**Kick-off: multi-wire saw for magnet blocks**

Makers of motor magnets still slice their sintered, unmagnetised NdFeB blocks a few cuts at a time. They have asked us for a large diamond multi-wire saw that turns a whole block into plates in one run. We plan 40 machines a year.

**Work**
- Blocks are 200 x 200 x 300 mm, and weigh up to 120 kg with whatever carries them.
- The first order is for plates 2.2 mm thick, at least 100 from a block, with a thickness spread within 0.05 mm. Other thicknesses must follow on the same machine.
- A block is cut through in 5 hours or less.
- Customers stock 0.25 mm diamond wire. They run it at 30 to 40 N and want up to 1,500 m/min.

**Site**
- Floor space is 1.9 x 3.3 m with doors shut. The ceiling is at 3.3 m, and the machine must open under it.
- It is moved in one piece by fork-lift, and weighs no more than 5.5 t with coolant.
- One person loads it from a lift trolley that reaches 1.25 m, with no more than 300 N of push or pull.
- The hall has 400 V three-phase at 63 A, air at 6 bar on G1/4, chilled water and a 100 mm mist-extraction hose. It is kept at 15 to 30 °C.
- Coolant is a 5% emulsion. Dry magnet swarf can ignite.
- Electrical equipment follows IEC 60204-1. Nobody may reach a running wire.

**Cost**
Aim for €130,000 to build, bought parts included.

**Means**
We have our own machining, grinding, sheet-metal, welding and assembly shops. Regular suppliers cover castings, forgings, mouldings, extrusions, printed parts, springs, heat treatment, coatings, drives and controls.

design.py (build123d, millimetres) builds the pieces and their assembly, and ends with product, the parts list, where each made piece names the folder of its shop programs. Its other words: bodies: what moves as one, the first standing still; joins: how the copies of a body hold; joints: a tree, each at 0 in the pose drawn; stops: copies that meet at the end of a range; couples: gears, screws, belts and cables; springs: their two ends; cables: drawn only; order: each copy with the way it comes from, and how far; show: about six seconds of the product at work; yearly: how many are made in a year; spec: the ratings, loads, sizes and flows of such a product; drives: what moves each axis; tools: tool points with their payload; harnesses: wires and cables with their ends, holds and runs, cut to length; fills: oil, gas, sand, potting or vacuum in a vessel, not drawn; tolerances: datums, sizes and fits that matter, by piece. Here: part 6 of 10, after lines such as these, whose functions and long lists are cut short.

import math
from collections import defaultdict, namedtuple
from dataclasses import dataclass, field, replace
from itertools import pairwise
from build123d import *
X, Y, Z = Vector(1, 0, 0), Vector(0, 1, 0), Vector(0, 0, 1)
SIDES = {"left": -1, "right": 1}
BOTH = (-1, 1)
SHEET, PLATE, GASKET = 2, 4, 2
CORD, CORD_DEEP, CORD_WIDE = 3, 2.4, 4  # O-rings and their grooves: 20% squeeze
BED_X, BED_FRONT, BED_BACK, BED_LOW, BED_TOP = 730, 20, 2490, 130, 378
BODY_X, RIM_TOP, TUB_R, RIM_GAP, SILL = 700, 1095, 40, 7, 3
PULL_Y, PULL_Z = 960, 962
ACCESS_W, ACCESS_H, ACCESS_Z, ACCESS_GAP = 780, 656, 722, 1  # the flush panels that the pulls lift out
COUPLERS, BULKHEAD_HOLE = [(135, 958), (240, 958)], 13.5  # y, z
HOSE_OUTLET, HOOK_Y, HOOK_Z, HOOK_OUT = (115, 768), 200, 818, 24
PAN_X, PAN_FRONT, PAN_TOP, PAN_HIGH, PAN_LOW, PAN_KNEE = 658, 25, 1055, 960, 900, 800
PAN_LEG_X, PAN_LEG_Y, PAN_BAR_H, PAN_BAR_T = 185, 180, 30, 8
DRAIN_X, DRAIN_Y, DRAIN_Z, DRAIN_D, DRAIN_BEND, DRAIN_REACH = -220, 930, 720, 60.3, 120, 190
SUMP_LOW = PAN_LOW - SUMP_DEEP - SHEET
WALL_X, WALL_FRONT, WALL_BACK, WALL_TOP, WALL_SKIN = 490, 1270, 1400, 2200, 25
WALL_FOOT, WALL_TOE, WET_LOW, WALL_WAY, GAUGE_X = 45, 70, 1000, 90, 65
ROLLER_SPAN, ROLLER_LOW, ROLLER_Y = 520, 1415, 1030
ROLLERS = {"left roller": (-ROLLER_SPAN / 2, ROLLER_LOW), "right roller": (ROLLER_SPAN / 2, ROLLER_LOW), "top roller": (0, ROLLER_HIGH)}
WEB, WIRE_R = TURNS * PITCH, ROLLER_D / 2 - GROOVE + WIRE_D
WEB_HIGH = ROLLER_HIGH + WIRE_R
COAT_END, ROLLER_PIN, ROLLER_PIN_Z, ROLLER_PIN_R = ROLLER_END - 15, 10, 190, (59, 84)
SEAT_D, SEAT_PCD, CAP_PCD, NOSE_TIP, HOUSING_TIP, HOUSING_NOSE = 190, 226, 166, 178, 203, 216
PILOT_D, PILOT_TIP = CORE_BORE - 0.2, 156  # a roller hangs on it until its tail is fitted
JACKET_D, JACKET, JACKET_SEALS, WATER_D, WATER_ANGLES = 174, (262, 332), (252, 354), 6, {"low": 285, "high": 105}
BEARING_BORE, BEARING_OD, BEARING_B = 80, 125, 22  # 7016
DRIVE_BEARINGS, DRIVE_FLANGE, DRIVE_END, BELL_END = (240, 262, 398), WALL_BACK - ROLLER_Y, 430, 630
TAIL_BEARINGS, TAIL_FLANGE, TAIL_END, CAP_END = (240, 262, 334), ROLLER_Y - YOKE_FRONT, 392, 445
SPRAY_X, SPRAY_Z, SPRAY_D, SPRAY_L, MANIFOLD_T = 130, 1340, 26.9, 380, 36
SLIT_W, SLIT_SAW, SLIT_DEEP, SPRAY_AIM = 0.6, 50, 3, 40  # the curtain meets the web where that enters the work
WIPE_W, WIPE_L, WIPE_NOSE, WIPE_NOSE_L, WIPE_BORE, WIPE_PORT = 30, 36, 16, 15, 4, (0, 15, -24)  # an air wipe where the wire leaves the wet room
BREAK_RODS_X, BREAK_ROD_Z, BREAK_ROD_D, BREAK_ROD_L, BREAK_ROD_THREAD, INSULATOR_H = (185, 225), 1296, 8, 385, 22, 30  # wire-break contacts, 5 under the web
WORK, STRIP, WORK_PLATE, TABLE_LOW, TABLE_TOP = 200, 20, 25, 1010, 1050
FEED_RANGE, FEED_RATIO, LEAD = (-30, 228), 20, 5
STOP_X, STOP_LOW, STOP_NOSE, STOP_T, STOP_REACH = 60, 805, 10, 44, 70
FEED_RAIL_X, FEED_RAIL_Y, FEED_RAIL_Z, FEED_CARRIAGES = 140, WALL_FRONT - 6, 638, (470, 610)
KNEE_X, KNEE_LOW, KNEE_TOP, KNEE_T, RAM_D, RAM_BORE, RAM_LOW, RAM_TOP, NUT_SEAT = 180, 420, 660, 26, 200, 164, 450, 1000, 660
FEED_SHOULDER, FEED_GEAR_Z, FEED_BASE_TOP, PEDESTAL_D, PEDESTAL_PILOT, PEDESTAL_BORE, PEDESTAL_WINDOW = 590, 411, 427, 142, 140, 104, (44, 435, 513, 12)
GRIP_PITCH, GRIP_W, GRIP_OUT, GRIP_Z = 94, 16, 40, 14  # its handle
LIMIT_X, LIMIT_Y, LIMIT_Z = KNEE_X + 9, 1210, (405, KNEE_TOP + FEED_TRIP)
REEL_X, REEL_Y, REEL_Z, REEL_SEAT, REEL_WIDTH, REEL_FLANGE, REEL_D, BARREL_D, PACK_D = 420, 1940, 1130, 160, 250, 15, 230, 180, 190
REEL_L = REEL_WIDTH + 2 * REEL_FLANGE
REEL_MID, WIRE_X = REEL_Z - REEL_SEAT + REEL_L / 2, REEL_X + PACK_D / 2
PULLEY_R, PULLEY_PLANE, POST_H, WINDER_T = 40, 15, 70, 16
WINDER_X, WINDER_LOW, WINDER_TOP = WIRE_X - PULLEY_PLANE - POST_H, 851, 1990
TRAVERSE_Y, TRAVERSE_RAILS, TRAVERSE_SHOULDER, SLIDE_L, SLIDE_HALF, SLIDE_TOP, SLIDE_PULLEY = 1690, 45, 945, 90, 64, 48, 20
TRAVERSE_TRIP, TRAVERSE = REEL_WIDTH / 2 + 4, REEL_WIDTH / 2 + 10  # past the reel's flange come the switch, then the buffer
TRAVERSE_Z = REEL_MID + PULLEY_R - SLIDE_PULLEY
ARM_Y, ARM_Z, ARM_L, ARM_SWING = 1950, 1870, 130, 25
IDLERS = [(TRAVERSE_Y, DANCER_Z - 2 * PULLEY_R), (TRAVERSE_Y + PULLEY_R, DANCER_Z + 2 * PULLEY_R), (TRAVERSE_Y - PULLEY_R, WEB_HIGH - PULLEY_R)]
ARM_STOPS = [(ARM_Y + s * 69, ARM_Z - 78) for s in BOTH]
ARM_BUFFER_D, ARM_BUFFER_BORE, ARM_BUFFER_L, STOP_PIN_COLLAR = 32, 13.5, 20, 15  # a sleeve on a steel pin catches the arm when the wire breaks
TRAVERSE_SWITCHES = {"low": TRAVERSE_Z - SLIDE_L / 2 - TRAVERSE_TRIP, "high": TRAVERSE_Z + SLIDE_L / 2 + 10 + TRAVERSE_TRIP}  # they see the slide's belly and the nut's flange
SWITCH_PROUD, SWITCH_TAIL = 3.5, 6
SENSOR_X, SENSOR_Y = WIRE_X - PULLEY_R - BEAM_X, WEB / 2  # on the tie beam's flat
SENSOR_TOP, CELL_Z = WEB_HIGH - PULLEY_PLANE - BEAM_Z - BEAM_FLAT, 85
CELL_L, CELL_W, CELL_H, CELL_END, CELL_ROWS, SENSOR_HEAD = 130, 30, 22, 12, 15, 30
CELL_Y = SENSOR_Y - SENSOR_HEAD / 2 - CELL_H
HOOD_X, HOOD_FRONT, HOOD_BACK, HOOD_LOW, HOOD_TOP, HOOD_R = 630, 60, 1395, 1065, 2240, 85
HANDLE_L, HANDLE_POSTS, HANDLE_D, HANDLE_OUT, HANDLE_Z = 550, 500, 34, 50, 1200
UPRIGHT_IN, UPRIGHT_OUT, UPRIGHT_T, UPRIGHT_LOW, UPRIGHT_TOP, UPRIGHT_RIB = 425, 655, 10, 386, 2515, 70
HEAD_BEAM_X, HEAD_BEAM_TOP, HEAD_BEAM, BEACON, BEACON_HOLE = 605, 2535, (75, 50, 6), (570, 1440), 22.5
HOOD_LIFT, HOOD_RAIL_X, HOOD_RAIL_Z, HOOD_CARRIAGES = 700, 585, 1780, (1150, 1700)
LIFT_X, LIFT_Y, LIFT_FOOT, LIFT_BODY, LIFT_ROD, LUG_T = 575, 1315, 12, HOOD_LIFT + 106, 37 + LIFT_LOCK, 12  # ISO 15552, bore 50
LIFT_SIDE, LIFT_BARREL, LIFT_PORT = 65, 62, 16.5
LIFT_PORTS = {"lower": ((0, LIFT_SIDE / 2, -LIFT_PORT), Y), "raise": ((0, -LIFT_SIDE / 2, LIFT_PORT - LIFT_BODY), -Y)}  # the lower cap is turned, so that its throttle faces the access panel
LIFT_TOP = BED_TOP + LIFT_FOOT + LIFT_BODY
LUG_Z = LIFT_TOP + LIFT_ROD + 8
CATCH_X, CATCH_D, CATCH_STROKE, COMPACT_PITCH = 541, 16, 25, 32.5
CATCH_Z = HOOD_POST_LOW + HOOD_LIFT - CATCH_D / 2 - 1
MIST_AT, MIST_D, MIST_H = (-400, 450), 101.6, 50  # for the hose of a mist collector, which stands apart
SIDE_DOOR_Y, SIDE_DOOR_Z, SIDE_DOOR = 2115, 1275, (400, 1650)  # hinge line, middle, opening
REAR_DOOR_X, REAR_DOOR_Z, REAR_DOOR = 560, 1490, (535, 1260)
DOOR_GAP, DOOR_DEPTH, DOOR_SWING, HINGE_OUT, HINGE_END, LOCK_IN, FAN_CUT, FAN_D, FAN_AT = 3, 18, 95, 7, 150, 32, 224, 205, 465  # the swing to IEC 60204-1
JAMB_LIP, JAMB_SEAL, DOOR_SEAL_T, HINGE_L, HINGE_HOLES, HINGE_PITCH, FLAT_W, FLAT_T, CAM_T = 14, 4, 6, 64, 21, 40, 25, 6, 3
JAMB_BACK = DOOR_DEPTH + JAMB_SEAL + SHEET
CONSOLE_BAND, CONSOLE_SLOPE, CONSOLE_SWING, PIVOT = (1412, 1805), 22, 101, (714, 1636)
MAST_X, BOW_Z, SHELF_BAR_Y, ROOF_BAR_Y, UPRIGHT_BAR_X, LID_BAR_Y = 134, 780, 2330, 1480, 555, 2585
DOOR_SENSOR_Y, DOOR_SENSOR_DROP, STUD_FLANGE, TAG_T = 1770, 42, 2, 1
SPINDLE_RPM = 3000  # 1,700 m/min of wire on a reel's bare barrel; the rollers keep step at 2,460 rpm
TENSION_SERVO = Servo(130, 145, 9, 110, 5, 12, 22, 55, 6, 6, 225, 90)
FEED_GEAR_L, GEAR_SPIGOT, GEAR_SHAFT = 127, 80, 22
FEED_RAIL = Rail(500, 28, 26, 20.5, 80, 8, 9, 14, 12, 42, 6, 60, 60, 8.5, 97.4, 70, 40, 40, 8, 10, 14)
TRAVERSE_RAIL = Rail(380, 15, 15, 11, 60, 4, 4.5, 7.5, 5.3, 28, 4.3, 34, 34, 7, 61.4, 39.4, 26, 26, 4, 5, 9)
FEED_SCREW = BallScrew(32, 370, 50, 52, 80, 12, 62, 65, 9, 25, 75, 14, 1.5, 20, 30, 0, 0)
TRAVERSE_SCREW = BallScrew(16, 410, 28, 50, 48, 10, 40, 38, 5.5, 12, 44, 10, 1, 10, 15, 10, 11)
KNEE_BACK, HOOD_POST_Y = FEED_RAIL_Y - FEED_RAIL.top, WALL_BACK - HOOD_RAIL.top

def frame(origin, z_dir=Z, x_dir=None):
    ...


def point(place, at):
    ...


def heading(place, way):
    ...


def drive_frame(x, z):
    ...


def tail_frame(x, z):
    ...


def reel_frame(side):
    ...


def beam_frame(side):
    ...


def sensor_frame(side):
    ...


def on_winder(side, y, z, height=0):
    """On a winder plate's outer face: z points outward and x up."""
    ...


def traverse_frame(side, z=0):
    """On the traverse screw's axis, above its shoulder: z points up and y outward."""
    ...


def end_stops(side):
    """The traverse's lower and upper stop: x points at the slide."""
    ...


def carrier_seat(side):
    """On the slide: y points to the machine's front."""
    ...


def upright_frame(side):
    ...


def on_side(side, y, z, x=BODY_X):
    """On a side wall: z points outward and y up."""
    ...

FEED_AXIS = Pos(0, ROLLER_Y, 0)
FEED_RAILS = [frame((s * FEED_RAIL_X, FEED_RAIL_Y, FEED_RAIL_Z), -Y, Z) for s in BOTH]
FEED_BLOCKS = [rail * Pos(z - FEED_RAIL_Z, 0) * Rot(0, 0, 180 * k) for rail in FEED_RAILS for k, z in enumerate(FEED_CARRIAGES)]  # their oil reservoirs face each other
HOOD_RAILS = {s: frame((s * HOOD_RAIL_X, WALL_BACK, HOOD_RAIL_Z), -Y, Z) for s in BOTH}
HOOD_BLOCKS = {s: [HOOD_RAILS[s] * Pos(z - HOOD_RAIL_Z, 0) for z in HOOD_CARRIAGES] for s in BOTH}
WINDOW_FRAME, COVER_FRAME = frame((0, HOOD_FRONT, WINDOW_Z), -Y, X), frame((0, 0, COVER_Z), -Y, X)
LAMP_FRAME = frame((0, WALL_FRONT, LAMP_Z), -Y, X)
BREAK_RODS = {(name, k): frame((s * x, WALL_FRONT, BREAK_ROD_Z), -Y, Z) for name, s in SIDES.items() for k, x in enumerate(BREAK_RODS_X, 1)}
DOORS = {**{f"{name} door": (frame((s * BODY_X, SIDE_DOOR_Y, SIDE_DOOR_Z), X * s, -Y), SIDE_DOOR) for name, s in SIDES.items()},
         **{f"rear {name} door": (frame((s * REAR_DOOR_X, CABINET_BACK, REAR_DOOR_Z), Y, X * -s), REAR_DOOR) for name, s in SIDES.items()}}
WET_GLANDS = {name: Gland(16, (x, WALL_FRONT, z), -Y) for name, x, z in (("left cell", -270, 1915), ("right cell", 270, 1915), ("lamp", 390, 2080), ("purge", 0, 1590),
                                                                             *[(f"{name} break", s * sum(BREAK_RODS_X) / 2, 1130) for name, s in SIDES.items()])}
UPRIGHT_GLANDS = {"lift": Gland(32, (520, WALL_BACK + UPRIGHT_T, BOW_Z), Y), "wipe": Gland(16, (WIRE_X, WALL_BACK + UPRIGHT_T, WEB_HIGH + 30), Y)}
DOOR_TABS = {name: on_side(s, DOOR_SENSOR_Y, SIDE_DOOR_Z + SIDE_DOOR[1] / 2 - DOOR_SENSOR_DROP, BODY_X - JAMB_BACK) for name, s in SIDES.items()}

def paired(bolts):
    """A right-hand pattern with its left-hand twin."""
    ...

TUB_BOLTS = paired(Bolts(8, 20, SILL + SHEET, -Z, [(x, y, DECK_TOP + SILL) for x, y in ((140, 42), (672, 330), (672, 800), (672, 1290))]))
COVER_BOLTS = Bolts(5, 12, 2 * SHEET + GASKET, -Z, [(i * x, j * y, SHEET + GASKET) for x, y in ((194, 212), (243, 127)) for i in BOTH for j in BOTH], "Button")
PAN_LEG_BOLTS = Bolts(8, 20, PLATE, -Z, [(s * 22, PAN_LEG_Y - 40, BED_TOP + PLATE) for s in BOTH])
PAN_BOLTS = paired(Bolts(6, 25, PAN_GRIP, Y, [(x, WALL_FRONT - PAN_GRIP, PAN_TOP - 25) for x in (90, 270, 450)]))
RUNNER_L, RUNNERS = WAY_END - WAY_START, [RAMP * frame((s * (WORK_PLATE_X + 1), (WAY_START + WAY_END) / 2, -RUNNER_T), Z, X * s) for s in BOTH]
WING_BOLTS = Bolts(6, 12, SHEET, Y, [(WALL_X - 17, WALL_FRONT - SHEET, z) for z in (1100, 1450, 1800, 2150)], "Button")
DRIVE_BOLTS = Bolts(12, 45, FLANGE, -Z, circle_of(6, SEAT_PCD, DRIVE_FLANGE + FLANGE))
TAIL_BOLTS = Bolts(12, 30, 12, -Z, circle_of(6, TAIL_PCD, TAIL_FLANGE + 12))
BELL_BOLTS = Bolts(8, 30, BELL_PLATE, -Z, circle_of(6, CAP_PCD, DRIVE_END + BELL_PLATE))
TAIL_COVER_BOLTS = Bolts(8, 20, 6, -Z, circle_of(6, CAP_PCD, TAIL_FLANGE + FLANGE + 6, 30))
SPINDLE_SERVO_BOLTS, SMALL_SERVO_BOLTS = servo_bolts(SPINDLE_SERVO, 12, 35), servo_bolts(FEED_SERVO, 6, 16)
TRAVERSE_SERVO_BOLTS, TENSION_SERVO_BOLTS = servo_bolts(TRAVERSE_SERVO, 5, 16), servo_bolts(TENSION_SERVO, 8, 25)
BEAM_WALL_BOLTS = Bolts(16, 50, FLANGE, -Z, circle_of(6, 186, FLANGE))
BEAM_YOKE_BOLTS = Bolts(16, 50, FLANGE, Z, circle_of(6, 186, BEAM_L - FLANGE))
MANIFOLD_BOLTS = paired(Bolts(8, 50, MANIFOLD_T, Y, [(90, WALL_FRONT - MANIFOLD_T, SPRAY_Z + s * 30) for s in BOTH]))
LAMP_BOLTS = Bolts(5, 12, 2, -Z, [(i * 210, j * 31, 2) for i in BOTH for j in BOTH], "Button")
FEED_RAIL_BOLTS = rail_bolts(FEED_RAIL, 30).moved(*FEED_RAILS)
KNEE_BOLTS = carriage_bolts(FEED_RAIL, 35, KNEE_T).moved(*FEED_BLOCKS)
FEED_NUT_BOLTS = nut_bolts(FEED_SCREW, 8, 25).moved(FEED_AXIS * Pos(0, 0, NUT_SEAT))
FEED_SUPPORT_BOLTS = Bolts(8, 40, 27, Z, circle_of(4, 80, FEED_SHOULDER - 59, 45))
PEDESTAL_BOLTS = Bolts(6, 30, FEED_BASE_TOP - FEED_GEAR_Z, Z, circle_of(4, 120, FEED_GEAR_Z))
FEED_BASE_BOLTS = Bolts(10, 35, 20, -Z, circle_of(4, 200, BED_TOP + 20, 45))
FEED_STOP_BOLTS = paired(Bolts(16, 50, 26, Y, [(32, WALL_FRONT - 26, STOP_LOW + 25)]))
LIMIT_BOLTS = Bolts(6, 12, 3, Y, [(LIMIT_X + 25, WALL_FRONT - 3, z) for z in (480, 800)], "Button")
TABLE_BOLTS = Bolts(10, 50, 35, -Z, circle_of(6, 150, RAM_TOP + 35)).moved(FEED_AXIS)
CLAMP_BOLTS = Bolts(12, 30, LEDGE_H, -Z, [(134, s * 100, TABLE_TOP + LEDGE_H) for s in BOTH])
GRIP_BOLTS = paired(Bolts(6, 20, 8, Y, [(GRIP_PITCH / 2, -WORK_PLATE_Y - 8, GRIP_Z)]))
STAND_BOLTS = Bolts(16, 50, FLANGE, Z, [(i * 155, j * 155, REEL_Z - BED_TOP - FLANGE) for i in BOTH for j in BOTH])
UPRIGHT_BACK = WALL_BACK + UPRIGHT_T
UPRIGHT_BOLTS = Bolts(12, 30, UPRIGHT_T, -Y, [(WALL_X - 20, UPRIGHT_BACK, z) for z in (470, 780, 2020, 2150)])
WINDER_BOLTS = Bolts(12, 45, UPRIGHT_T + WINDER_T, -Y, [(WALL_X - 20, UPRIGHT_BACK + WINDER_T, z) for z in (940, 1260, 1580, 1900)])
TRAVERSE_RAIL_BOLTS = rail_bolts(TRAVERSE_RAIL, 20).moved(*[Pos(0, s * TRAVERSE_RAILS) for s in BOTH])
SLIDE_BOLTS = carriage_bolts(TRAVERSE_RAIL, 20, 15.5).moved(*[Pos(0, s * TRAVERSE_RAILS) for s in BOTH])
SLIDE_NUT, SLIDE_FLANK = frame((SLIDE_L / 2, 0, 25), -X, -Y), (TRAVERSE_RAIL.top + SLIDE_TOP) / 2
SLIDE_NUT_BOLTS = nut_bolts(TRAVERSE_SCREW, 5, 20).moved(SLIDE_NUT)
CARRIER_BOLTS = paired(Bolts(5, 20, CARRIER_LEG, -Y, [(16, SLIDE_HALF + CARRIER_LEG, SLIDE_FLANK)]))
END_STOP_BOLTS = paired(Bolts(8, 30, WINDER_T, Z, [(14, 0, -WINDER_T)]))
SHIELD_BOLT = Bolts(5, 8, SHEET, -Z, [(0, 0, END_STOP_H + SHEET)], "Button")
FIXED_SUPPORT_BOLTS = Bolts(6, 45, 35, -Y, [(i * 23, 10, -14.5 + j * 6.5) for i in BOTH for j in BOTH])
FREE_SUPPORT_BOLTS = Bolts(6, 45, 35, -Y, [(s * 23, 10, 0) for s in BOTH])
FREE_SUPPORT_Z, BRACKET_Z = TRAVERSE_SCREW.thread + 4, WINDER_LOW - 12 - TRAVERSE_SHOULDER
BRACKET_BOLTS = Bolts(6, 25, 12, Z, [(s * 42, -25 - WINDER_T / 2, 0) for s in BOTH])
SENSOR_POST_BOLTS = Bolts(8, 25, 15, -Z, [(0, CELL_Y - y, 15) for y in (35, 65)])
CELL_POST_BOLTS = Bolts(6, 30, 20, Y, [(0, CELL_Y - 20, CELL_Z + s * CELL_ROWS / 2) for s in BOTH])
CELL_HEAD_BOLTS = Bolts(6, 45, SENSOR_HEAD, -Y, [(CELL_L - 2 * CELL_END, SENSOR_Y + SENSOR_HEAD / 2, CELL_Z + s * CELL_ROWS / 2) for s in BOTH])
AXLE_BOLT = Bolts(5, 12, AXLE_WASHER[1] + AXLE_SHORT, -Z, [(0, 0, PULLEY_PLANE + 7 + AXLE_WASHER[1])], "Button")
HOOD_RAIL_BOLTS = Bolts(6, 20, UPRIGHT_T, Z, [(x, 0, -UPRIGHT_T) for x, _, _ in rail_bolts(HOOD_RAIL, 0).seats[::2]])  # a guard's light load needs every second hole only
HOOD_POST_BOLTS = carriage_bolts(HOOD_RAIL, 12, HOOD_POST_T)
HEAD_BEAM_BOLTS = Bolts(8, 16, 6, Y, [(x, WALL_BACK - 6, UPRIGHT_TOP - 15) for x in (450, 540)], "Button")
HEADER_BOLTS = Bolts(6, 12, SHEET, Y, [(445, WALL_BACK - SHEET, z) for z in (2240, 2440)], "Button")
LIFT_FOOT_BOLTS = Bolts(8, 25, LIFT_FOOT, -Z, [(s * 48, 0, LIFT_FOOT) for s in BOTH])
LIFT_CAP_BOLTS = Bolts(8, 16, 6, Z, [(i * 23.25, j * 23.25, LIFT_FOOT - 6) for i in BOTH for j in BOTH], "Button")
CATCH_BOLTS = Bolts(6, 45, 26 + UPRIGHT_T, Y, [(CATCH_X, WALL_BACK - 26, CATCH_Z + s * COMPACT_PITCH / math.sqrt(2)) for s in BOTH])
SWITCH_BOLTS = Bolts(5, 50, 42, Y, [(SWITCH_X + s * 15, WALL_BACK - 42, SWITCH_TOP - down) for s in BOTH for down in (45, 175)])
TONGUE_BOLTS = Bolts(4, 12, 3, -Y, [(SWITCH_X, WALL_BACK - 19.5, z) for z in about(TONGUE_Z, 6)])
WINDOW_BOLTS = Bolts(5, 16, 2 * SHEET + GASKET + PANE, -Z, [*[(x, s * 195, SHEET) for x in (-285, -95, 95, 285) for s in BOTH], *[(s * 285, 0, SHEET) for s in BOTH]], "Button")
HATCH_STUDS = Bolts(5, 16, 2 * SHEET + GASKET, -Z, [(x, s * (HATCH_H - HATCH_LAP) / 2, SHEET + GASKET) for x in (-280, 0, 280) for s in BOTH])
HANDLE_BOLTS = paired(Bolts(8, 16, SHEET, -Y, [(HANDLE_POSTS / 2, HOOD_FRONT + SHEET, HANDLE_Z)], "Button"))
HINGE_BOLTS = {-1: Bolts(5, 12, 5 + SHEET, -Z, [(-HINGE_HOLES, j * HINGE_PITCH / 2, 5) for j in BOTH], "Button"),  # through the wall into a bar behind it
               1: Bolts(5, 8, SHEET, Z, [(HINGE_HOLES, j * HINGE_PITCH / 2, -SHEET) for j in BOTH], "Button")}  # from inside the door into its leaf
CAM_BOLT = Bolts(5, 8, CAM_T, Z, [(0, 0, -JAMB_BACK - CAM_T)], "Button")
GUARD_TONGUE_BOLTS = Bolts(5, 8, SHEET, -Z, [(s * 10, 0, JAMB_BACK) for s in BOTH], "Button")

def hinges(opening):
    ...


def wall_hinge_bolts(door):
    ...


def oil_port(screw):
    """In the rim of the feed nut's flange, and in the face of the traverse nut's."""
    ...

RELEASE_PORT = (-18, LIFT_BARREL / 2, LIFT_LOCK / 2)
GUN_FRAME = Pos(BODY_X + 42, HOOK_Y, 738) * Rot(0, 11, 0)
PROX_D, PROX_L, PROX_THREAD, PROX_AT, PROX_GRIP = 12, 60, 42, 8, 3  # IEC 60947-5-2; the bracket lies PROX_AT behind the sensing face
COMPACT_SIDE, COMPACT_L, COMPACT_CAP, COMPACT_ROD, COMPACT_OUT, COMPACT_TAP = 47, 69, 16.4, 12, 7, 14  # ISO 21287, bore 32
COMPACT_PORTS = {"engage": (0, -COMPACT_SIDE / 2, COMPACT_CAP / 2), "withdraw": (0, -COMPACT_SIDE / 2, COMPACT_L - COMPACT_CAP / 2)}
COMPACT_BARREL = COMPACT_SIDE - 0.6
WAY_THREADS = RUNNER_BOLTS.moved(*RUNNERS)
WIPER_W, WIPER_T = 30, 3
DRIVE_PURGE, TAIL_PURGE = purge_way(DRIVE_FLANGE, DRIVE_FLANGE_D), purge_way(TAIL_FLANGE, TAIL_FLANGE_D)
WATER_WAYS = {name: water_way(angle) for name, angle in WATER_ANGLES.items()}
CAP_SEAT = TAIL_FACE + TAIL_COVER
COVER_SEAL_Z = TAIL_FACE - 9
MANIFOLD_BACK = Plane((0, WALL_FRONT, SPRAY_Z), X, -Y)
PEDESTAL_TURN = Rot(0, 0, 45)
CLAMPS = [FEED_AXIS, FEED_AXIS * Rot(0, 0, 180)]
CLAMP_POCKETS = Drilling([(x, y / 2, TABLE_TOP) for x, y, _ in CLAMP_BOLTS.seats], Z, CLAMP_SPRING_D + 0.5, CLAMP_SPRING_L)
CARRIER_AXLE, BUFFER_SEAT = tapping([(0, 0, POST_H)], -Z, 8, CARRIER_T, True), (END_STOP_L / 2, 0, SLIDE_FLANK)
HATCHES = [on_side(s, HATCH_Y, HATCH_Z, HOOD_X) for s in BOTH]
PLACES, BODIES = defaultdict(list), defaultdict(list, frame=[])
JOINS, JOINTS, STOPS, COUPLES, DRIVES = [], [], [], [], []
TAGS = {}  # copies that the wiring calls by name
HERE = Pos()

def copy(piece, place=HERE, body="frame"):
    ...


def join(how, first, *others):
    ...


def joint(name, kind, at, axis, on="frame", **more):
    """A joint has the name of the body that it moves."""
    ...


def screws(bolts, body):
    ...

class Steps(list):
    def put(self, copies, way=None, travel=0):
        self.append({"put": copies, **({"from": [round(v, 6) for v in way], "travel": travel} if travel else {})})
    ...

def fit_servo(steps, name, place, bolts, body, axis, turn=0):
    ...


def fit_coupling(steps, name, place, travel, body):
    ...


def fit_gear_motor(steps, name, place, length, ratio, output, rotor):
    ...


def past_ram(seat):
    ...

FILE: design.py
def fit_feed(order):
    carriages = {}
    for k, rail in enumerate(FEED_RAILS):
        _, *pair = order.put([copy("Feed rail", rail), *[copy("Feed carriage", place, "table") for place in FEED_BLOCKS[2 * k:2 * k + 2]]], -Y, 100)
        carriages.update(zip(pair, FEED_CARRIAGES))
    order.screw_rails(FEED_RAIL_BOLTS, FEED_RAIL, carriages, FEED_RANGE[1])
    buffer = order.add("Feed buffer", Pos(0, KNEE_BACK - KNEE_T / 2, BED_TOP), Z, 20)
    joint("table", "slide", (0, ROLLER_Y, TABLE_TOP), Z, range=list(FEED_RANGE))
    joint("feed screw", "hinge", (0, ROLLER_Y, FEED_SHOULDER - 30), Z)
    unit, seat = Steps(), FEED_AXIS * Pos(0, 0, NUT_SEAT) * Rot(0, 0, 180)
    knee = unit.add("Knee", body="table")
    ball_screw = Steps()
    screw, nut = ball_screw.put([copy("Feed screw", FEED_AXIS * Pos(0, 0, FEED_SHOULDER), "feed screw"), copy("Feed nut", seat, "table")])
    ball_screw.elbow("feed oil", "Oil elbow", frame(point(seat, oil_port(FEED_SCREW)), -Y, X), "table")
    unit.group("feed screw", ball_screw, -Z, 550)
    unit.screw(FEED_NUT_BOLTS, "table")
    unit.add("Feed pedestal", FEED_AXIS * PEDESTAL_TURN, -Z, 170)
    _, rings = unit.put([copy("Feed support", FEED_AXIS * Pos(0, 0, FEED_SHOULDER)), copy("Feed support rings", FEED_AXIS * Pos(0, 0, FEED_SHOULDER), "feed screw")], -Z, 180)
    unit.screw(FEED_SUPPORT_BOLTS.moved(FEED_AXIS))
    unit.add("Feed lock nut", frame((0, ROLLER_Y, FEED_SHOULDER - 61), -Z), -Z, 120, "feed screw")
    coupling = fit_coupling(unit, "Feed", frame((0, ROLLER_Y, FEED_SHOULDER - 80), -Z, -X), 100, "feed screw")
    unit.add("Feed base", FEED_AXIS, -Z, 30)
    unit.screw(PEDESTAL_BOLTS.moved(FEED_AXIS))
    shaft, motor = fit_gear_motor(unit, "Feed", FEED_AXIS * Pos(0, 0, FEED_GEAR_Z), FEED_GEAR_L, FEED_RATIO, "feed screw", "feed motor")
    join("clamp", coupling, screw, shaft)
    join("press", rings, screw)
    order.group("feed unit", unit, Z, 900)
    order.screw_singly(FEED_BASE_BOLTS.moved(FEED_AXIS), then=past_ram)
    order.screw(KNEE_BOLTS, "table")
    stop = order.add("Feed stop", HERE, Z, 150)
    order.screw_singly(FEED_STOP_BOLTS, sunk=STOP_T - FEED_STOP_BOLTS.grip, then=past_ram)
    limits = Steps()
    limits.add("Limit bracket")
    for z in LIMIT_Z:
        limits.proximity_sensor("Limit switch", frame((LIMIT_X, LIMIT_Y, z), -X), PROX_AT)
    order.group("limit switches", limits, -Y, 400)
    order.screw(LIMIT_BOLTS)
    STOPS.extend({"joint": "table", "at": at, "between": [knee, piece]} for at, piece in zip(FEED_RANGE, (buffer, stop)))
    COUPLES.insert(0, {"follows": "feed screw", "drive": "table", "ratio": -360 / LEAD, "between": [screw, nut], "unit": True})
    DRIVES.append({"joint": "table", "by": motor, "rated": 10000, "peak": 15000, "speed": 3000 / 60 / FEED_RATIO * LEAD, "brake": True})  # force limited in the drive

    pan = Steps()
    floor = pan.add("Drain pan")
    for s in BOTH:
        pan.weld(floor, "Pan cheek", Pos(s * (PAN_X + SHEET / 2), 0), X * s, 20)
        pan.weld(floor, "Pan leg", Pos(s * PAN_LEG_X, 0), -Z, 80)
    pan.weld(floor, "Pan collar", FEED_AXIS * Pos(0, 0, PAN_LOW + SHEET), Z, 160)
    outlet = Pos(DRAIN_X, DRAIN_Y, SUMP_LOW)
    sump = pan.weld(floor, "Drain sump", outlet * Pos(0, 0, SHEET), -Z, 50)
    pan.weld(pan.weld(sump, "Sump floor", outlet, -Z, 50), "Drain elbow", outlet, -Z, 50)
    pan.weld(floor, "Loading way", HERE, Z, 180)
    pan.tie_bar("pan bar", floor, "Pan tie bar", frame((580, 1020, PAN_LOW), -Z, Y))
    pan.put([copy("Loading runner", place) for place in RUNNERS], Z, 30)
    pan.screw(WAY_THREADS)
    join("glue", pan.add("Pan gasket", HERE, Y, 20), floor)
    order.group("pan", pan, Z, 1850)
    order.screw(PAN_LEG_BOLTS.moved(*[Pos(s * PAN_LEG_X, 0) for s in BOTH]))
    order.add("Pan clamp bar", HERE, Z, 60)
    order.screw(PAN_BOLTS)
    cover = Steps()
    bellows, _ = cover.put([copy("Ram bellows", FEED_AXIS * Pos(0, 0, PAN_LOW + SHEET)), copy("Bellows flange", FEED_AXIS * Pos(0, 0, RAM_TOP), "table")])
    join("clamp", cover.add("Bellows clamp", FEED_AXIS * Pos(0, 0, PAN_LOW + SHEET + 5), -Z, 20), bellows)
    order.group("ram bellows", cover, Z, 200)
    order.add("O-ring 120x3", FEED_AXIS * Pos(0, 0, RAM_TOP + CORD_DEEP / 2), Z, 20, "table")
    order.add("Table", HERE, Z, 100, "table")
    order.screw(TABLE_BOLTS, "table")
    carrier, on_table = Steps(), FEED_AXIS * Pos(0, 0, TABLE_TOP)
    plate = carrier.add("Work plate", on_table, body="table")
    carrier.add("Plate handle", on_table, -Y, 20, "table")
    carrier.screw(GRIP_BOLTS.moved(on_table), "table", sunk=GRIP_OUT)
    order.group("work plate", carrier, Z, 50)
    join("rests", order.add("Magnet block", FEED_AXIS * Pos(0, 0, TABLE_TOP + WORK_PLATE), Z, 50, "table"), plate)  # the user waxes it on for the cut
    for k, place in enumerate(CLAMPS):
        clamp = Steps()
        clamp.add("Work clamp", place, body="table")
        clamp.put([copy("Clamp spring", place * Pos(seat), "table") for seat in CLAMP_POCKETS.starts], -Z, 20)
        order.group(f"work clamp {k + 1}", clamp, Z, 260)
    order.screw(CLAMP_BOLTS.moved(*CLAMPS), "table")


def cartridge(kind, use, place, bearings, body):
    """Shaft and housing with two bearings in tandem at the nose and one against them."""
    steps, back = Steps(), heading(place, Z)
    housing = steps.add(f"{use} housing", place)
    join("press", steps.add("Shaft seal", place * Pos(0, 0, HOUSING_NOSE), -back, 20), housing)
    shaft = steps.add(f"{use} shaft", place, -back, 320, body)
    for k, z in enumerate(bearings):
        if k == 2:
            steps.add(f"{kind} inner spacer", place, back, 250, body)
            steps.add(f"{kind} outer spacer", place, back, 250)
        seat = place * (Pos(0, 0, z) if k == 2 else Pos(0, 0, z + BEARING_B) * Rot(180, 0, 0))
        _, inner = steps.put([copy("Spindle bearing outer", seat), copy("Spindle bearing inner", seat, body)], back, 300)
        join("press", inner, shaft)
    steps.add("Spindle lock nut", place * Pos(0, 0, bearings[2] + BEARING_B), back, 120, body)
    return steps, shaft


def port_frame(place, way):
    """z points out of the port, and x away from the roller."""
    return place * frame(way[1].starts[0], -way[1].way, Z)


PURGE_CHAINS = {"drive": ["left roller", "right roller", "top roller"], "tail": ["right roller", "top roller", "left roller"]}


def fit_purge_elbow(steps, roller, kind, port):
    """The air goes on from one cartridge to the next, and from the last drive cartridge to both air wipes."""
    last = "Triple purge elbow" if kind == "drive" else "Purge elbow"
    steps.elbow(f"{roller} {kind} purge", last if roller == PURGE_CHAINS[kind][-1] else "Twin purge elbow", port)


def fit_drive_cartridge(order, place, body):
    back = heading(place, Z)
    steps, shaft = cartridge("Drive", "Drive" if body in ROLLERS else "Reel", place, DRIVE_BEARINGS, body)
    join("press", steps.add("Driving pin", place * frame((ROLLER_PIN_R[0], 0, ROLLER_PIN_Z), X), heading(place, X), 30, body), shaft)
    if body in ROLLERS:
        for z in JACKET_SEALS:
            steps.lay("O-ring 185x3", "opened", place * Pos(0, 0, z))
        fit_purge_elbow(steps, body, "drive", port_frame(place, DRIVE_PURGE))
        for name, way in WATER_WAYS.items():
            steps.elbow(f"{body} {name} water", "Water elbow", port_frame(place, way))
    steps.add("Motor bell", place, back, 120)
    steps.screw_singly(BELL_BOLTS.moved(place))
    coupling = fit_coupling(steps, "Spindle", place * Pos(0, 0, 490), 150, body)
    motor = fit_servo(steps, "Spindle servo", place * frame((0, 0, BELL_END), -Z, -X), SPINDLE_SERVO_BOLTS, body, body)
    join("clamp", coupling, shaft, motor[1])
    order.group(f"{body} cartridge", steps, back, 600)
    order.screw_round(DRIVE_BOLTS.moved(place), 18)
    joint(body, "hinge", point(place, (0, 0, DRIVE_BEARINGS[1])), back)
    rpm = SPINDLE_RPM * (BARREL_D / 2 / WIRE_R if body in ROLLERS else 1)
    DRIVES.append({"joint": body, "by": motor, "rated": 15.9, "peak": 47.7, "speed": round(6 * rpm, -1), "brake": False})


def fit_head(order):
    for name, at in ROLLERS.items():
        fit_drive_cartridge(order, drive_frame(*at), name)
    spray = Steps()
    manifold = spray.add("Spray manifold")
    for s in BOTH:
        place = frame((s * SPRAY_X, WALL_FRONT - MANIFOLD_T, SPRAY_Z), -Y, X) * Rot(0, 0, -SPRAY_AIM * s)
        spray.weld(spray.weld(manifold, "Spray bar", place, -Y, 20), "Spray cap", place, -Y, 20)
    spray.add("Manifold O-ring", Location(MANIFOLD_BACK.offset(CORD_DEEP / 2)), Y, 10)
    order.group("spray bars", spray, -Y, 450)
    order.screw(MANIFOLD_BOLTS)
    order.add("Hose tail", frame((0, WALL_BACK, SPRAY_Z), Y), Y, 30)
    order.add("Pressure transmitter", frame((GAUGE_X, WALL_BACK, SPRAY_Z), Y), Y, 30)
    for piece, (name, s) in zip(("Splash wing left", "Splash wing"), SIDES.items()):
        wing, wipe = Steps(), frame((s * WIRE_X, WALL_FRONT, WEB_HIGH), -Y, X)
        join("glue", wing.add(piece), wing.add("Wing wiper", Pos(s * (HOOD_X - SHEET - WIPER_W / 2), WALL_FRONT - SHEET), -Y, 20))
        wing.add("Air wipe", wipe, Y, WIPE_NOSE_L + 5)
        wing.add("Wipe nut", wipe * Pos(0, 0, SHEET), -Y, WIPE_NOSE_L + 5)
        wing.elbow(f"{name} wipe", "Purge elbow", wipe * frame(WIPE_PORT, Y, -Z))
        order.group(piece.lower(), wing, -Y, 100)
    join("glue", order.add("Roof seal", HERE, Z, 50), "Spindle wall-1")
    order.screw(paired(WING_BOLTS))
    order.glands(WET_GLANDS)
    order.add("Work lamp", LAMP_FRAME, -Y, 50)
    order.screw(LAMP_BOLTS.moved(LAMP_FRAME))
    beams = [beam_frame(s) for s in BOTH]
    order.put([copy("Tie beam", place) for place in beams], -Y, 100)
    for beam in beams:
        order.screw_round(BEAM_WALL_BOLTS.moved(beam), 40)
    for name, at in ROLLERS.items():
        roller = Steps()
        core = roller.add("Roller core", drive_frame(*at), body=name)
        join("overmould", roller.add("Roller coat", drive_frame(*at), -Y, 400, name), core)  # cast on the core, 92 Shore A, then grooved
        order.group(name, roller, -Y, 450)
    for (name, k), place in BREAK_RODS.items():
        rod, TAGS[f"{name} break {k}"] = Steps(), order.add("Insulator", place, -Y, 15)
        rod.add("Break rod", place * Pos(0, 0, INSULATOR_H - 11))
        rod.add("Nut M8", place * Pos(0, 0, INSULATOR_H + TAG_T), Y, 25)
        order.group(f"{name} break rod {k}", rod, -Y, 420)
    order.lay("Wire web", "wound")
    order.add("Yoke", HERE, -Y, 50)
    for beam in beams:
        order.screw_round(BEAM_YOKE_BOLTS.moved(beam), 40)
    for name, at in ROLLERS.items():
        place = tail_frame(*at)
        steps, _ = cartridge("Tail", "Tail", place, TAIL_BEARINGS, name)
        cover = Steps()
        cover.add("Tail cover", place)
        cover.lay("O-ring 120x3", "opened", place * Pos(0, 0, COVER_SEAL_Z))
        steps.group(f"{name} cover", cover, -Y, 50)
        fit_purge_elbow(steps, name, "tail", port_frame(place, TAIL_PURGE))
        steps.screw(TAIL_COVER_BOLTS.moved(place))
        order.group(f"{name} tail", steps, -Y, 200)
        order.screw(TAIL_BOLTS.moved(place))
        order.add("Draw bar", place * Pos(0, 0, -PILOT_TIP), -Y, 650, name)
        order.add("Flange nut M24", place * Pos(0, 0, TAIL_END), -Y, 50, name)
        order.add("O-ring 82x3", place * Pos(0, 0, CAP_SEAT - CORD_DEEP / 2), -Y, 60)
        order.add("Tail cap", place, -Y, 70)


def fit_pulley(steps, place, on="frame"):
    up, body = heading(place, Z), f"pulley {len(PLACES['Pulley hub']) + 1}"
    axle = steps.add("Pulley axle", place, up, 20, on)
    middle, seat = place * Pos(0, 0, PULLEY_PLANE), place * Pos(0, 0, PULLEY_PLANE - 7)
    wheel = Steps()
    hub = wheel.add("Pulley hub", middle, body=body)
    join("glue", wheel.add("Pulley tyre", middle, up, 20, body), hub)
    outer, inner = wheel.put([copy("Pulley bearing outer", seat, body), copy("Pulley bearing inner", seat, on)], up, 20)
    join("press", outer, hub)
    join("press", inner, axle)
    steps.group(body, wheel, up, 25)
    steps.add("Axle screw", place * Pos(AXLE_BOLT.seats[0]), up, AXLE_BOLT.length + 2, on)
    joint(body, "hinge", middle.position, up, on, holds_by="load")


def fit_traverse(steps, name, s):
    out, body, rotor = X * s, f"{name} traverse", f"{name} traverse screw"
    face, axis = on_winder(s, TRAVERSE_Y, TRAVERSE_Z), traverse_frame(s)
    joint(body, "slide", face.position, Z, range=[-TRAVERSE, TRAVERSE])
    joint(rotor, "hinge", point(axis, (0, 0, -15)), Z)
    guides = [steps.put([copy("Traverse rail", rail), copy("Traverse carriage", rail, body)], out, 30) for rail in (face * Pos(0, k * TRAVERSE_RAILS) for k in BOTH)]
    steps.screw_rails(TRAVERSE_RAIL_BOLTS.moved(face), TRAVERSE_RAIL, {carriage: TRAVERSE_Z for _, carriage in guides}, TRAVERSE)
    unit = Steps()
    slide = unit.add("Traverse slide", face, body=body)
    screw, nut = unit.put([copy("Traverse screw", axis, rotor), copy("Traverse nut", face * SLIDE_NUT, body)], Z, 300)
    unit.screw(SLIDE_NUT_BOLTS.moved(face), body)
    unit.elbow(f"{name} oil", "Oil elbow", frame(point(face * SLIDE_NUT, oil_port(TRAVERSE_SCREW)), Z, -Y), body)
    _, rings = unit.put([copy("Traverse fixed support", axis), copy("Traverse support rings", axis, rotor)], -Z, 70)
    tail = traverse_frame(s, FREE_SUPPORT_Z)
    _, bearing = unit.put([copy("Traverse free support", tail), copy("Traverse free bearing", tail, rotor)], Z, 30)
    unit.add("Traverse lock nut", axis * frame((0, 0, -34), -Z), -Z, 30, rotor)
    coupling = fit_coupling(unit, "Traverse", axis * frame((0, 0, -45), -Z, -X), 20, rotor)
    steps.group(body, unit, out, 60)
    steps.screw(FIXED_SUPPORT_BOLTS.moved(axis))
    steps.screw(FREE_SUPPORT_BOLTS.moved(tail))
    steps.screw(SLIDE_BOLTS.moved(face), body)
    foot = traverse_frame(s, BRACKET_Z)
    steps.add("Traverse bracket", foot, -Z, 20)
    steps.screw(BRACKET_BOLTS.moved(foot))
    motor = fit_servo(steps, "Traverse servo", foot, TRAVERSE_SERVO_BOLTS, rotor, body, 180)
    join("press", screw, rings, bearing)
    join("clamp", coupling, screw, motor[1])
    for k, (limit, z), place in zip(BOTH, TRAVERSE_SWITCHES.items(), end_stops(s)):
        stop = Steps()
        stop.add("End stop", place)
        buffer = stop.add("Traverse buffer", place * frame(BUFFER_SEAT, X), Z * -k, 15)
        steps.group(f"{body} {limit} stop", stop, out, 60)
        steps.screw(END_STOP_BOLTS.moved(place))
        STOPS.append({"joint": body, "at": k * TRAVERSE, "between": [slide, buffer]})
        TAGS[f"{body} {limit}"] = steps.add("Traverse switch", on_winder(s, TRAVERSE_Y, z, SWITCH_PROUD), -out, 25)
        steps.add("Sensor nut", on_winder(s, TRAVERSE_Y, z, -WINDER_T) * Rot(180, 0, 0), -out, 35)
    steps.add(f"Traverse shield {name}", HERE, out, 70)
    steps.screw(SHIELD_BOLT.moved(*end_stops(s)))
    steps.add("Pulley carrier", face * carrier_seat(s), out, 50, body)
    steps.screw(CARRIER_BOLTS.moved(face * carrier_seat(s)), body)
    fit_pulley(steps, face * Pos(SLIDE_PULLEY, 0, POST_H), body)
    COUPLES.append({"follows": rotor, "drive": body, "ratio": -360 / LEAD, "between": [screw, nut], "unit": True})
    DRIVES.append({"joint": body, "by": motor, "rated": 1400, "peak": 4200, "speed": 3000 / 60 * LEAD, "brake": True})


def fit_winder(order, name, s):
    out, reel, arm = X * s, f"{name} reel", f"{name} arm"
    winder = Steps()
    plate = winder.add("Winder plate", Pos((s - 1) * (WINDER_X - WINDER_T / 2), 0))
    winder.weld(plate, "Winder foot", frame((0, (1 - s) * (UPRIGHT_BACK + WINDER_T / 2), 0), Z, out), -Y, 20)
    winder.tie_bar(f"{name} winder bridge", plate, "Tie bridge", frame((s * (WINDER_X - WINDER_T), TRAVERSE_Y, TRAVERSE_Z), -out, Z))
    fit_traverse(winder, name, s)
    pivot = on_winder(s, ARM_Y, ARM_Z) * Rot(0, 0, 180)
    joint(arm, "hinge", pivot.position, out, range=[-ARM_SWING, ARM_SWING])
    motor = fit_servo(winder, "Tension servo", pivot * Pos(0, 0, -WINDER_T) * Rot(0, 0, -90), TENSION_SERVO_BOLTS, arm, arm)
    DRIVES.append({"joint": arm, "by": motor, "rated": 14.3, "peak": 43, "speed": 1000 * 6, "brake": False})  # two strands at 40 N ask 10.4 N m
    winder.add("Tension arm", pivot, out, 40, arm)
    winder.add("Set screw M6x10", pivot * frame((-TENSION_SERVO.shaft / 2 - 10, 0, 12), -X), Z, 15, arm)
    for y, z in ARM_STOPS:
        pin = winder.add("Arm stop pin", on_winder(s, y, z), out, 20)
        join("glue", winder.add("Arm buffer", on_winder(s, y, z, STOP_PIN_COLLAR), out, 25), pin)
    fit_pulley(winder, pivot * Pos(ARM_L, 0, POST_H), arm)
    for y, z in IDLERS:
        winder.add("Pulley post", on_winder(s, y, z), out, 20)
        fit_pulley(winder, on_winder(s, y, z, POST_H))
    order.group(f"{name} winder", winder, Y, 700)
    order.screw(WINDER_BOLTS.moved(Pos((s - 1) * (WALL_X - 20), 0)))

    place, stand = reel_frame(s), Steps()
    stand.add("Reel stand", place)
    fit_drive_cartridge(stand, place, reel)
    order.group(f"{name} reel stand", stand, Z, 120)
    order.screw_round(STAND_BOLTS.moved(place), 40)
    top = Pos(s * REEL_X, REEL_Y, REEL_MID + REEL_L / 2)
    for piece, at, travel in (("Turntable", place, 30), ("Reel", top * Pos(0, 0, -REEL_L), 25), ("Reel cap", top, 20), ("Reel bar", place * frame((0, 0, NOSE_TIP), -Z), 360),
                              ("Flange nut M24", top * Pos(0, 0, 15), 50)):
        order.add(piece, at, Z, travel, reel)
    pack = copy("Wire pack", top * Pos(0, 0, REEL_FLANGE - REEL_L), reel)
    order.append({"put": [pack], "in_place": "wound"})
    join("linked", pack, f"Reel-{len(PLACES['Reel'])}")

    flat, sensor = sensor_frame(s), Steps()
    sensor.add("Sensor post", flat)
    sensor.add("Load cell", flat * frame((-CELL_END, CELL_Y, CELL_Z), Y, X), Z, 50)
    sensor.screw(CELL_POST_BOLTS.moved(flat))
    sensor.add("Sensor head", flat, Z, 50)
    sensor.screw(CELL_HEAD_BOLTS.moved(flat))
    fit_pulley(sensor, flat * Pos(SENSOR_X, SENSOR_Y, SENSOR_TOP))
    order.group(f"{name} tension sensor", sensor, Z, 400)
    order.screw(SENSOR_POST_BOLTS.moved(flat))


def fit_hood_lift(order):
    joint("hood", "slide", (0, HOOD_POST_Y, HOOD_CARRIAGES[0]), Z, range=[0, HOOD_LIFT])
    for name, s in SIDES.items():
        lift, foot, top = Steps(), Pos(s * LIFT_X, LIFT_Y, BED_TOP), Pos(s * LIFT_X, LIFT_Y, LIFT_TOP) * Rot(0, 0, 90 * s)
        cylinder = lift.put([copy("Lift cylinder", top), copy("Lift rod", top, "hood")])
        lift.add("Lift foot", foot, -Z, 20)
        lift.screw(LIFT_CAP_BOLTS.moved(foot))
        lift.add("Rod nut", top * Pos(0, 0, LIFT_ROD), Z, 40, "hood")
        lift.elbow(f"{name} lower", "Throttle elbow", top * frame(*LIFT_PORTS["lower"], -Z))
        lift.elbow(f"{name} release", "Release elbow", top * frame(RELEASE_PORT, Y, -Z))
        if name == "right":
            lift.piston_sensor("hood up", cylinder[0], top * frame((-LIFT_BARREL / 2, 0, -55), -X, Z))
        order.group(f"{name} lift", lift, Y, 300)
        order.screw(LIFT_FOOT_BOLTS.moved(foot))
        order.elbow(f"{name} raise", "Throttle elbow", top * frame(*LIFT_PORTS["raise"], Z))

        upright, catch, body, shift = Steps(), Steps(), f"{name} catch", Pos((s - 1) * CATCH_X, 0)
        plate = upright.add("Upright", upright_frame(s))
        upright.weld(plate, "Upright rib", Pos(s * (UPRIGHT_OUT - UPRIGHT_T / 2), UPRIGHT_BACK), Y, 20)
        upright.tie_bar(f"{name} upright bar", plate, "Upright tie bar", frame((s * UPRIGHT_BAR_X, UPRIGHT_BACK, 1320), Y, Z))
        upright.glands({f"{name} {use}": gland._replace(at=(s * gland.at[0], *gland.at[1:])) for use, gland in UPRIGHT_GLANDS.items()})
        face = frame((s * CATCH_X, UPRIGHT_BACK, CATCH_Z), -Y, X) * Rot(0, 0, 45 * s)
        rear = face * Pos(0, 0, -COMPACT_L)
        actuator = catch.put([copy("Catch cylinder", rear), copy("Catch rod", rear, body)])
        catch.add("Catch bolt", face, -Y, 20, body)
        for port, at in COMPACT_PORTS.items():
            catch.elbow(f"{name} {port}", "Catch elbow", rear * frame(at, -Y, X * -s))
        upright.group(body, catch, Y, 60)
        upright.add("Catch guide", shift, -Y, 45)
        upright.screw(CATCH_BOLTS.moved(shift), sunk=7)
        if name == "right":
            upright.put([copy("Hood switch"), copy("Switch tongue", body="hood")], -Y, 20)
            upright.screw(SWITCH_BOLTS)
        order.group(f"{name} upright", upright, Y, 100)
        order.screw(UPRIGHT_BOLTS.moved(Pos((s - 1) * (WALL_X - 20), 0)))
        order.piston_sensor(f"{body} engaged", actuator[0], face * frame((-s * COMPACT_BARREL / 2, 0, -31), X * -s, Z))
        joint(body, "slide", face.position, -Y, range=[0, CATCH_STROKE], after={"hood": HOOD_LIFT})
        DRIVES.append({"joint": body, "by": actuator, "rated": 480, "peak": 480, "speed": 100, "brake": False})
    STOPS.extend({"joint": "hood", "at": at, "between": cylinder[::-1]} for at in (0, HOOD_LIFT))
    DRIVES.append({"joint": "hood", "by": cylinder, "rated": 2350, "peak": 2350, "speed": 150, "brake": True})  # both cylinders rising at 6 bar; the rod locks hold 2800 N
    order.add("Header sheet", HERE, Z, 330)
    order.screw(paired(HEADER_BOLTS))

def fit_enclosure(order):
    tub, cover, hook_at = Steps(), COVER_BOLTS.moved(COVER_FRAME), Pos(BODY_X, HOOK_Y, HOOK_Z)
    wall = tub.add("Enclosure wall")
    tub.clinch(wall, cover)
    for s in BOTH:
        tub.weld(wall, "Access frame", on_side(s, PULL_Y, ACCESS_Z), X * -s, 20)
    tub.weld(wall, "Enclosure rim", HERE, Z, 20)
    tub.weld(wall, "Enclosure sill", HERE, -Z, 20)
    tub.tie_bar("enclosure bar", wall, "Tie bridge", frame((BODY_X - SHEET, 460, 820), -X, Y))
    join("glue", tub.add("Safety edge", HERE, Z, 20), "Enclosure rim-1")
    tub.add("Thin nut M6", hook_at * frame((0, 0, 0), X), X, 20)
    hook = tub.add("Gun hook", hook_at, X, 20)
    tub.add("Thin nut M6", hook_at * frame((-SHEET, 0, 0), -X), -X, 20)
    for piece, (y, z) in zip(("Air coupler", "Air coupler", "Hose union"), (*COUPLERS, HOSE_OUTLET)):
        tub.add(piece, on_side(1, y, z), X, 25)
        tub.add("Bulkhead nut", frame((BODY_X - SHEET, y, z), -X), -X, 30)
    tub.put([copy("Coupler tee", on_side(1, *at)) for at in COUPLERS], -X, 15)
    order.group("enclosure", tub, -Y, 1500)
    order.screw_singly(TUB_BOLTS, sunk=60)
    order.add("Cover gasket", COVER_FRAME, -Y, 50)
    order.add("Service cover", COVER_FRAME, -Y, 50)
    order.screw(cover)
    gun, _, eye = order.put([copy(piece, GUN_FRAME) for piece in ("Blow gun", "Gun nozzle", "Gun eye")], Z, 200)
    join("rests", eye, hook)
    join("press", order.lay("Coiled hose", "threaded"), "Hose union-1", gun)


def fit_hood(order):
    hood = Steps()
    shell = hood.add("Hood shell", body="hood")
    for name, s in SIDES.items():
        post = hood.weld(shell, f"Hood post {name}", HERE, Y, 130, "hood")
        hood.weld(post, "Hood lug", frame((s * LIFT_X, LIFT_Y, LUG_Z + LUG_T / 2), Z * s, X * s), -Z, 280, "hood")
        hood.weld(shell, "Hood stiffener", Pos(s * (HOOD_X - SHEET), 700, HOOD_LOW + 6) * Rot(0, 0, 90 * s), -Z, 60, "hood")
    hood.weld(shell, "Hood stiffener", Pos(0, HOOD_FRONT + SHEET, HOOD_LOW + 6), -Z, 60, "hood")
    hood.weld(shell, "Tongue block", HERE, Y, 50, "hood")
    hood.weld(hood.weld(shell, "Hood roof", HERE, Z, 20, "hood"), "Mist spigot", Pos(*MIST_AT, HOOD_TOP), Z, 20, "hood")
    join("glue", hood.add("Hood skirt", HERE, -Z, 20, "hood"), shell)
    for piece, way in (("Window gasket", Y), ("Window pane", Y), ("Window backing", Y), ("Window frame", -Y)):
        hood.add(piece, WINDOW_FRAME, way, 50, "hood")
    hood.screw(WINDOW_BOLTS.moved(WINDOW_FRAME), "hood")
    hood.add("Handle", Pos(0, HOOD_FRONT, HANDLE_Z), -Y, 30, "hood")
    hood.screw(HANDLE_BOLTS, "hood")
    for place in HATCHES:
        out, studs = heading(place, Z), HATCH_STUDS.moved(place)
        hood.add("Hatch gasket", place, out, 30, "hood")
        hatch = hood.add("Side hatch", place, out, 30, "hood")
        join("press", hatch, *hood.put([copy("Hatch stud", frame(seat, -out), "hood") for seat in studs.seats], out, 20))
        hood.nuts(studs, "hood")
    for s in BOTH:
        hood.put([copy("Hood rail", HOOD_RAILS[s]), *[copy("Hood carriage", place, "hood") for place in HOOD_BLOCKS[s]]], Y, 50)
        hood.lead(screws(HOOD_POST_BOLTS.moved(*HOOD_BLOCKS[s]), "hood"), Y * -14, X * s * -150)
    order.group("hood", hood, Z, 1560)
    order.screw(HOOD_RAIL_BOLTS.moved(*HOOD_RAILS.values()))
    order.put([copy("Rod nut", Pos(s * LIFT_X, LIFT_Y, LUG_Z + LUG_T), "hood") for s in BOTH], Z, 20)
    order.screw(TONGUE_BOLTS, "hood", sunk=30)
    order.add("Head beam", HERE, Z, 60)
    order.screw(paired(HEAD_BEAM_BOLTS))
    order.put([copy(f"Beacon {part}", Pos(*BEACON, HEAD_BEAM_TOP)) for part in ("base", "lens")], Z, 30)
    order.add("Panel nut M22", frame((*BEACON, HEAD_BEAM_TOP - 6), -Z), -Z, 20)


# Switchgear on each rail: its tag, piece and place along the rail
RAIL_DEVICES = [[("Q5", "Pump breaker", 168), ("Q6", "Control breaker", 122), ("G1", "Power supply", 58), ("F1", "Circuit protector", 0), ("Q2", "Drive breaker", -44), ("Q3", "Separator breaker", -102), ("Q4", "Axis breaker", -160)],
                [("Q1", "Main breaker", 164), ("X1", "Power terminals", 80), ("K1", "Drive contactor", -20), ("K2", "Drive contactor", -100), ("K3", "Pump contactor", -160)],
                [("A4", "Safety relay", 152), ("A3", "Analogue module", 80), ("A2", "Signal module", 22), ("A1", "Controller", -79), ("A5", "Wire-break relay", -168)],
                [("X2", "Signal terminals", 71), ("X3", "Outlet terminals", -130)]]


def fit_jamb(steps, wall, name):
    (place, opening), TAGS[f"{name} wall"] = DOORS[name], wall
    bar, jamb = ("Side hinge bar", "Door jamb") if opening == SIDE_DOOR else ("Rear hinge bar", "Rear door jamb")
    steps.weld(wall, bar, place, heading(place, -Z), 20)
    TAGS[f"{name} jamb"] = steps.weld(wall, jamb, place, heading(place, -Z), 80)
    return TAGS[f"{name} jamb"]


def fit_door(order, name):
    place, opening = DOORS[name]
    out, axis, door = heading(place, Z), heading(place, -Y), Steps()
    join("glue", order.add("Door seal" if opening == SIDE_DOOR else "Rear door seal", place, out, 30), TAGS[f"{name} jamb"])
    leaf = door.add({"right door": "Side door", "left door": "Side door left"}.get(name, "Rear door"), place, body=name)
    seats = [place * hinge for hinge in hinges(opening)]
    if opening == REAR_DOOR:
        door.tie_bar(f"{name} bridge", leaf, "Tie bridge", frame(point(place, (60, 0, -SHEET)) - Z * 410, -out, Z), name)
        door.earth_stud(name, leaf, name)
        door.earth_nut(name, name)
    else:
        door.weld(leaf, "Door liner", place, -out, 30, name)
    for seat in seats:
        leaves = door.put([copy("Hinge door leaf", seat, name), copy("Hinge wall leaf", seat)], out, 20)
    door.screw(HINGE_BOLTS[1].moved(*seats), name)
    lock, cam = place * Pos(opening[0] - LOCK_IN, 0), f"{name} lock"
    barrel = door.put([copy("Lock insert", lock, cam), copy("Lock body", lock, name)], out, 30)
    door.add("Lock nut", lock * frame((0, 0, -SHEET), -Z), -out, 30, name)
    door.add("Lock cam", lock, -out, 20, cam)
    door.screw(CAM_BOLT.moved(lock), cam)
    if opening == REAR_DOOR:
        for piece, z in (("Filter fan", -FAN_AT), ("Outlet filter", FAN_AT)):
            join("snap", door.add(piece, frame(point(place, (opening[0] / 2, 0, 0)) + Z * z, Y, -X), out, 120, name), leaf)
    order.append({"group": name, "steps": door})
    hooked = {"at": list(point(place, (opening[0] - JAMB_LIP, 0, -JAMB_BACK))), "axis": list(axis), "angle": -4}  # the cam goes behind the jamb first
    order.lead([f"@{name}"], heading(place, -X) * 14, out * 130, turn=hooked)
    order.screw(wall_hinge_bolts(name))
    if opening == SIDE_DOOR:
        order.screw(GUARD_TONGUE_BOLTS.moved(DOOR_TABS[name.removesuffix(" door")]), name)
    joint(name, "hinge", point(seats[0], (0, 0, HINGE_OUT)), axis, range=[0, DOOR_SWING], after={cam: 90, **({"console": CONSOLE_SWING} if name == "right door" else {})}, holds_by="hand")
    joint(cam, "hinge", lock.position, out, name, range=[0, 90], holds_by=barrel)
    STOPS.append({"joint": name, "at": DOOR_SWING, "between": [leaves[0], TAGS[f"{name} wall"]]})
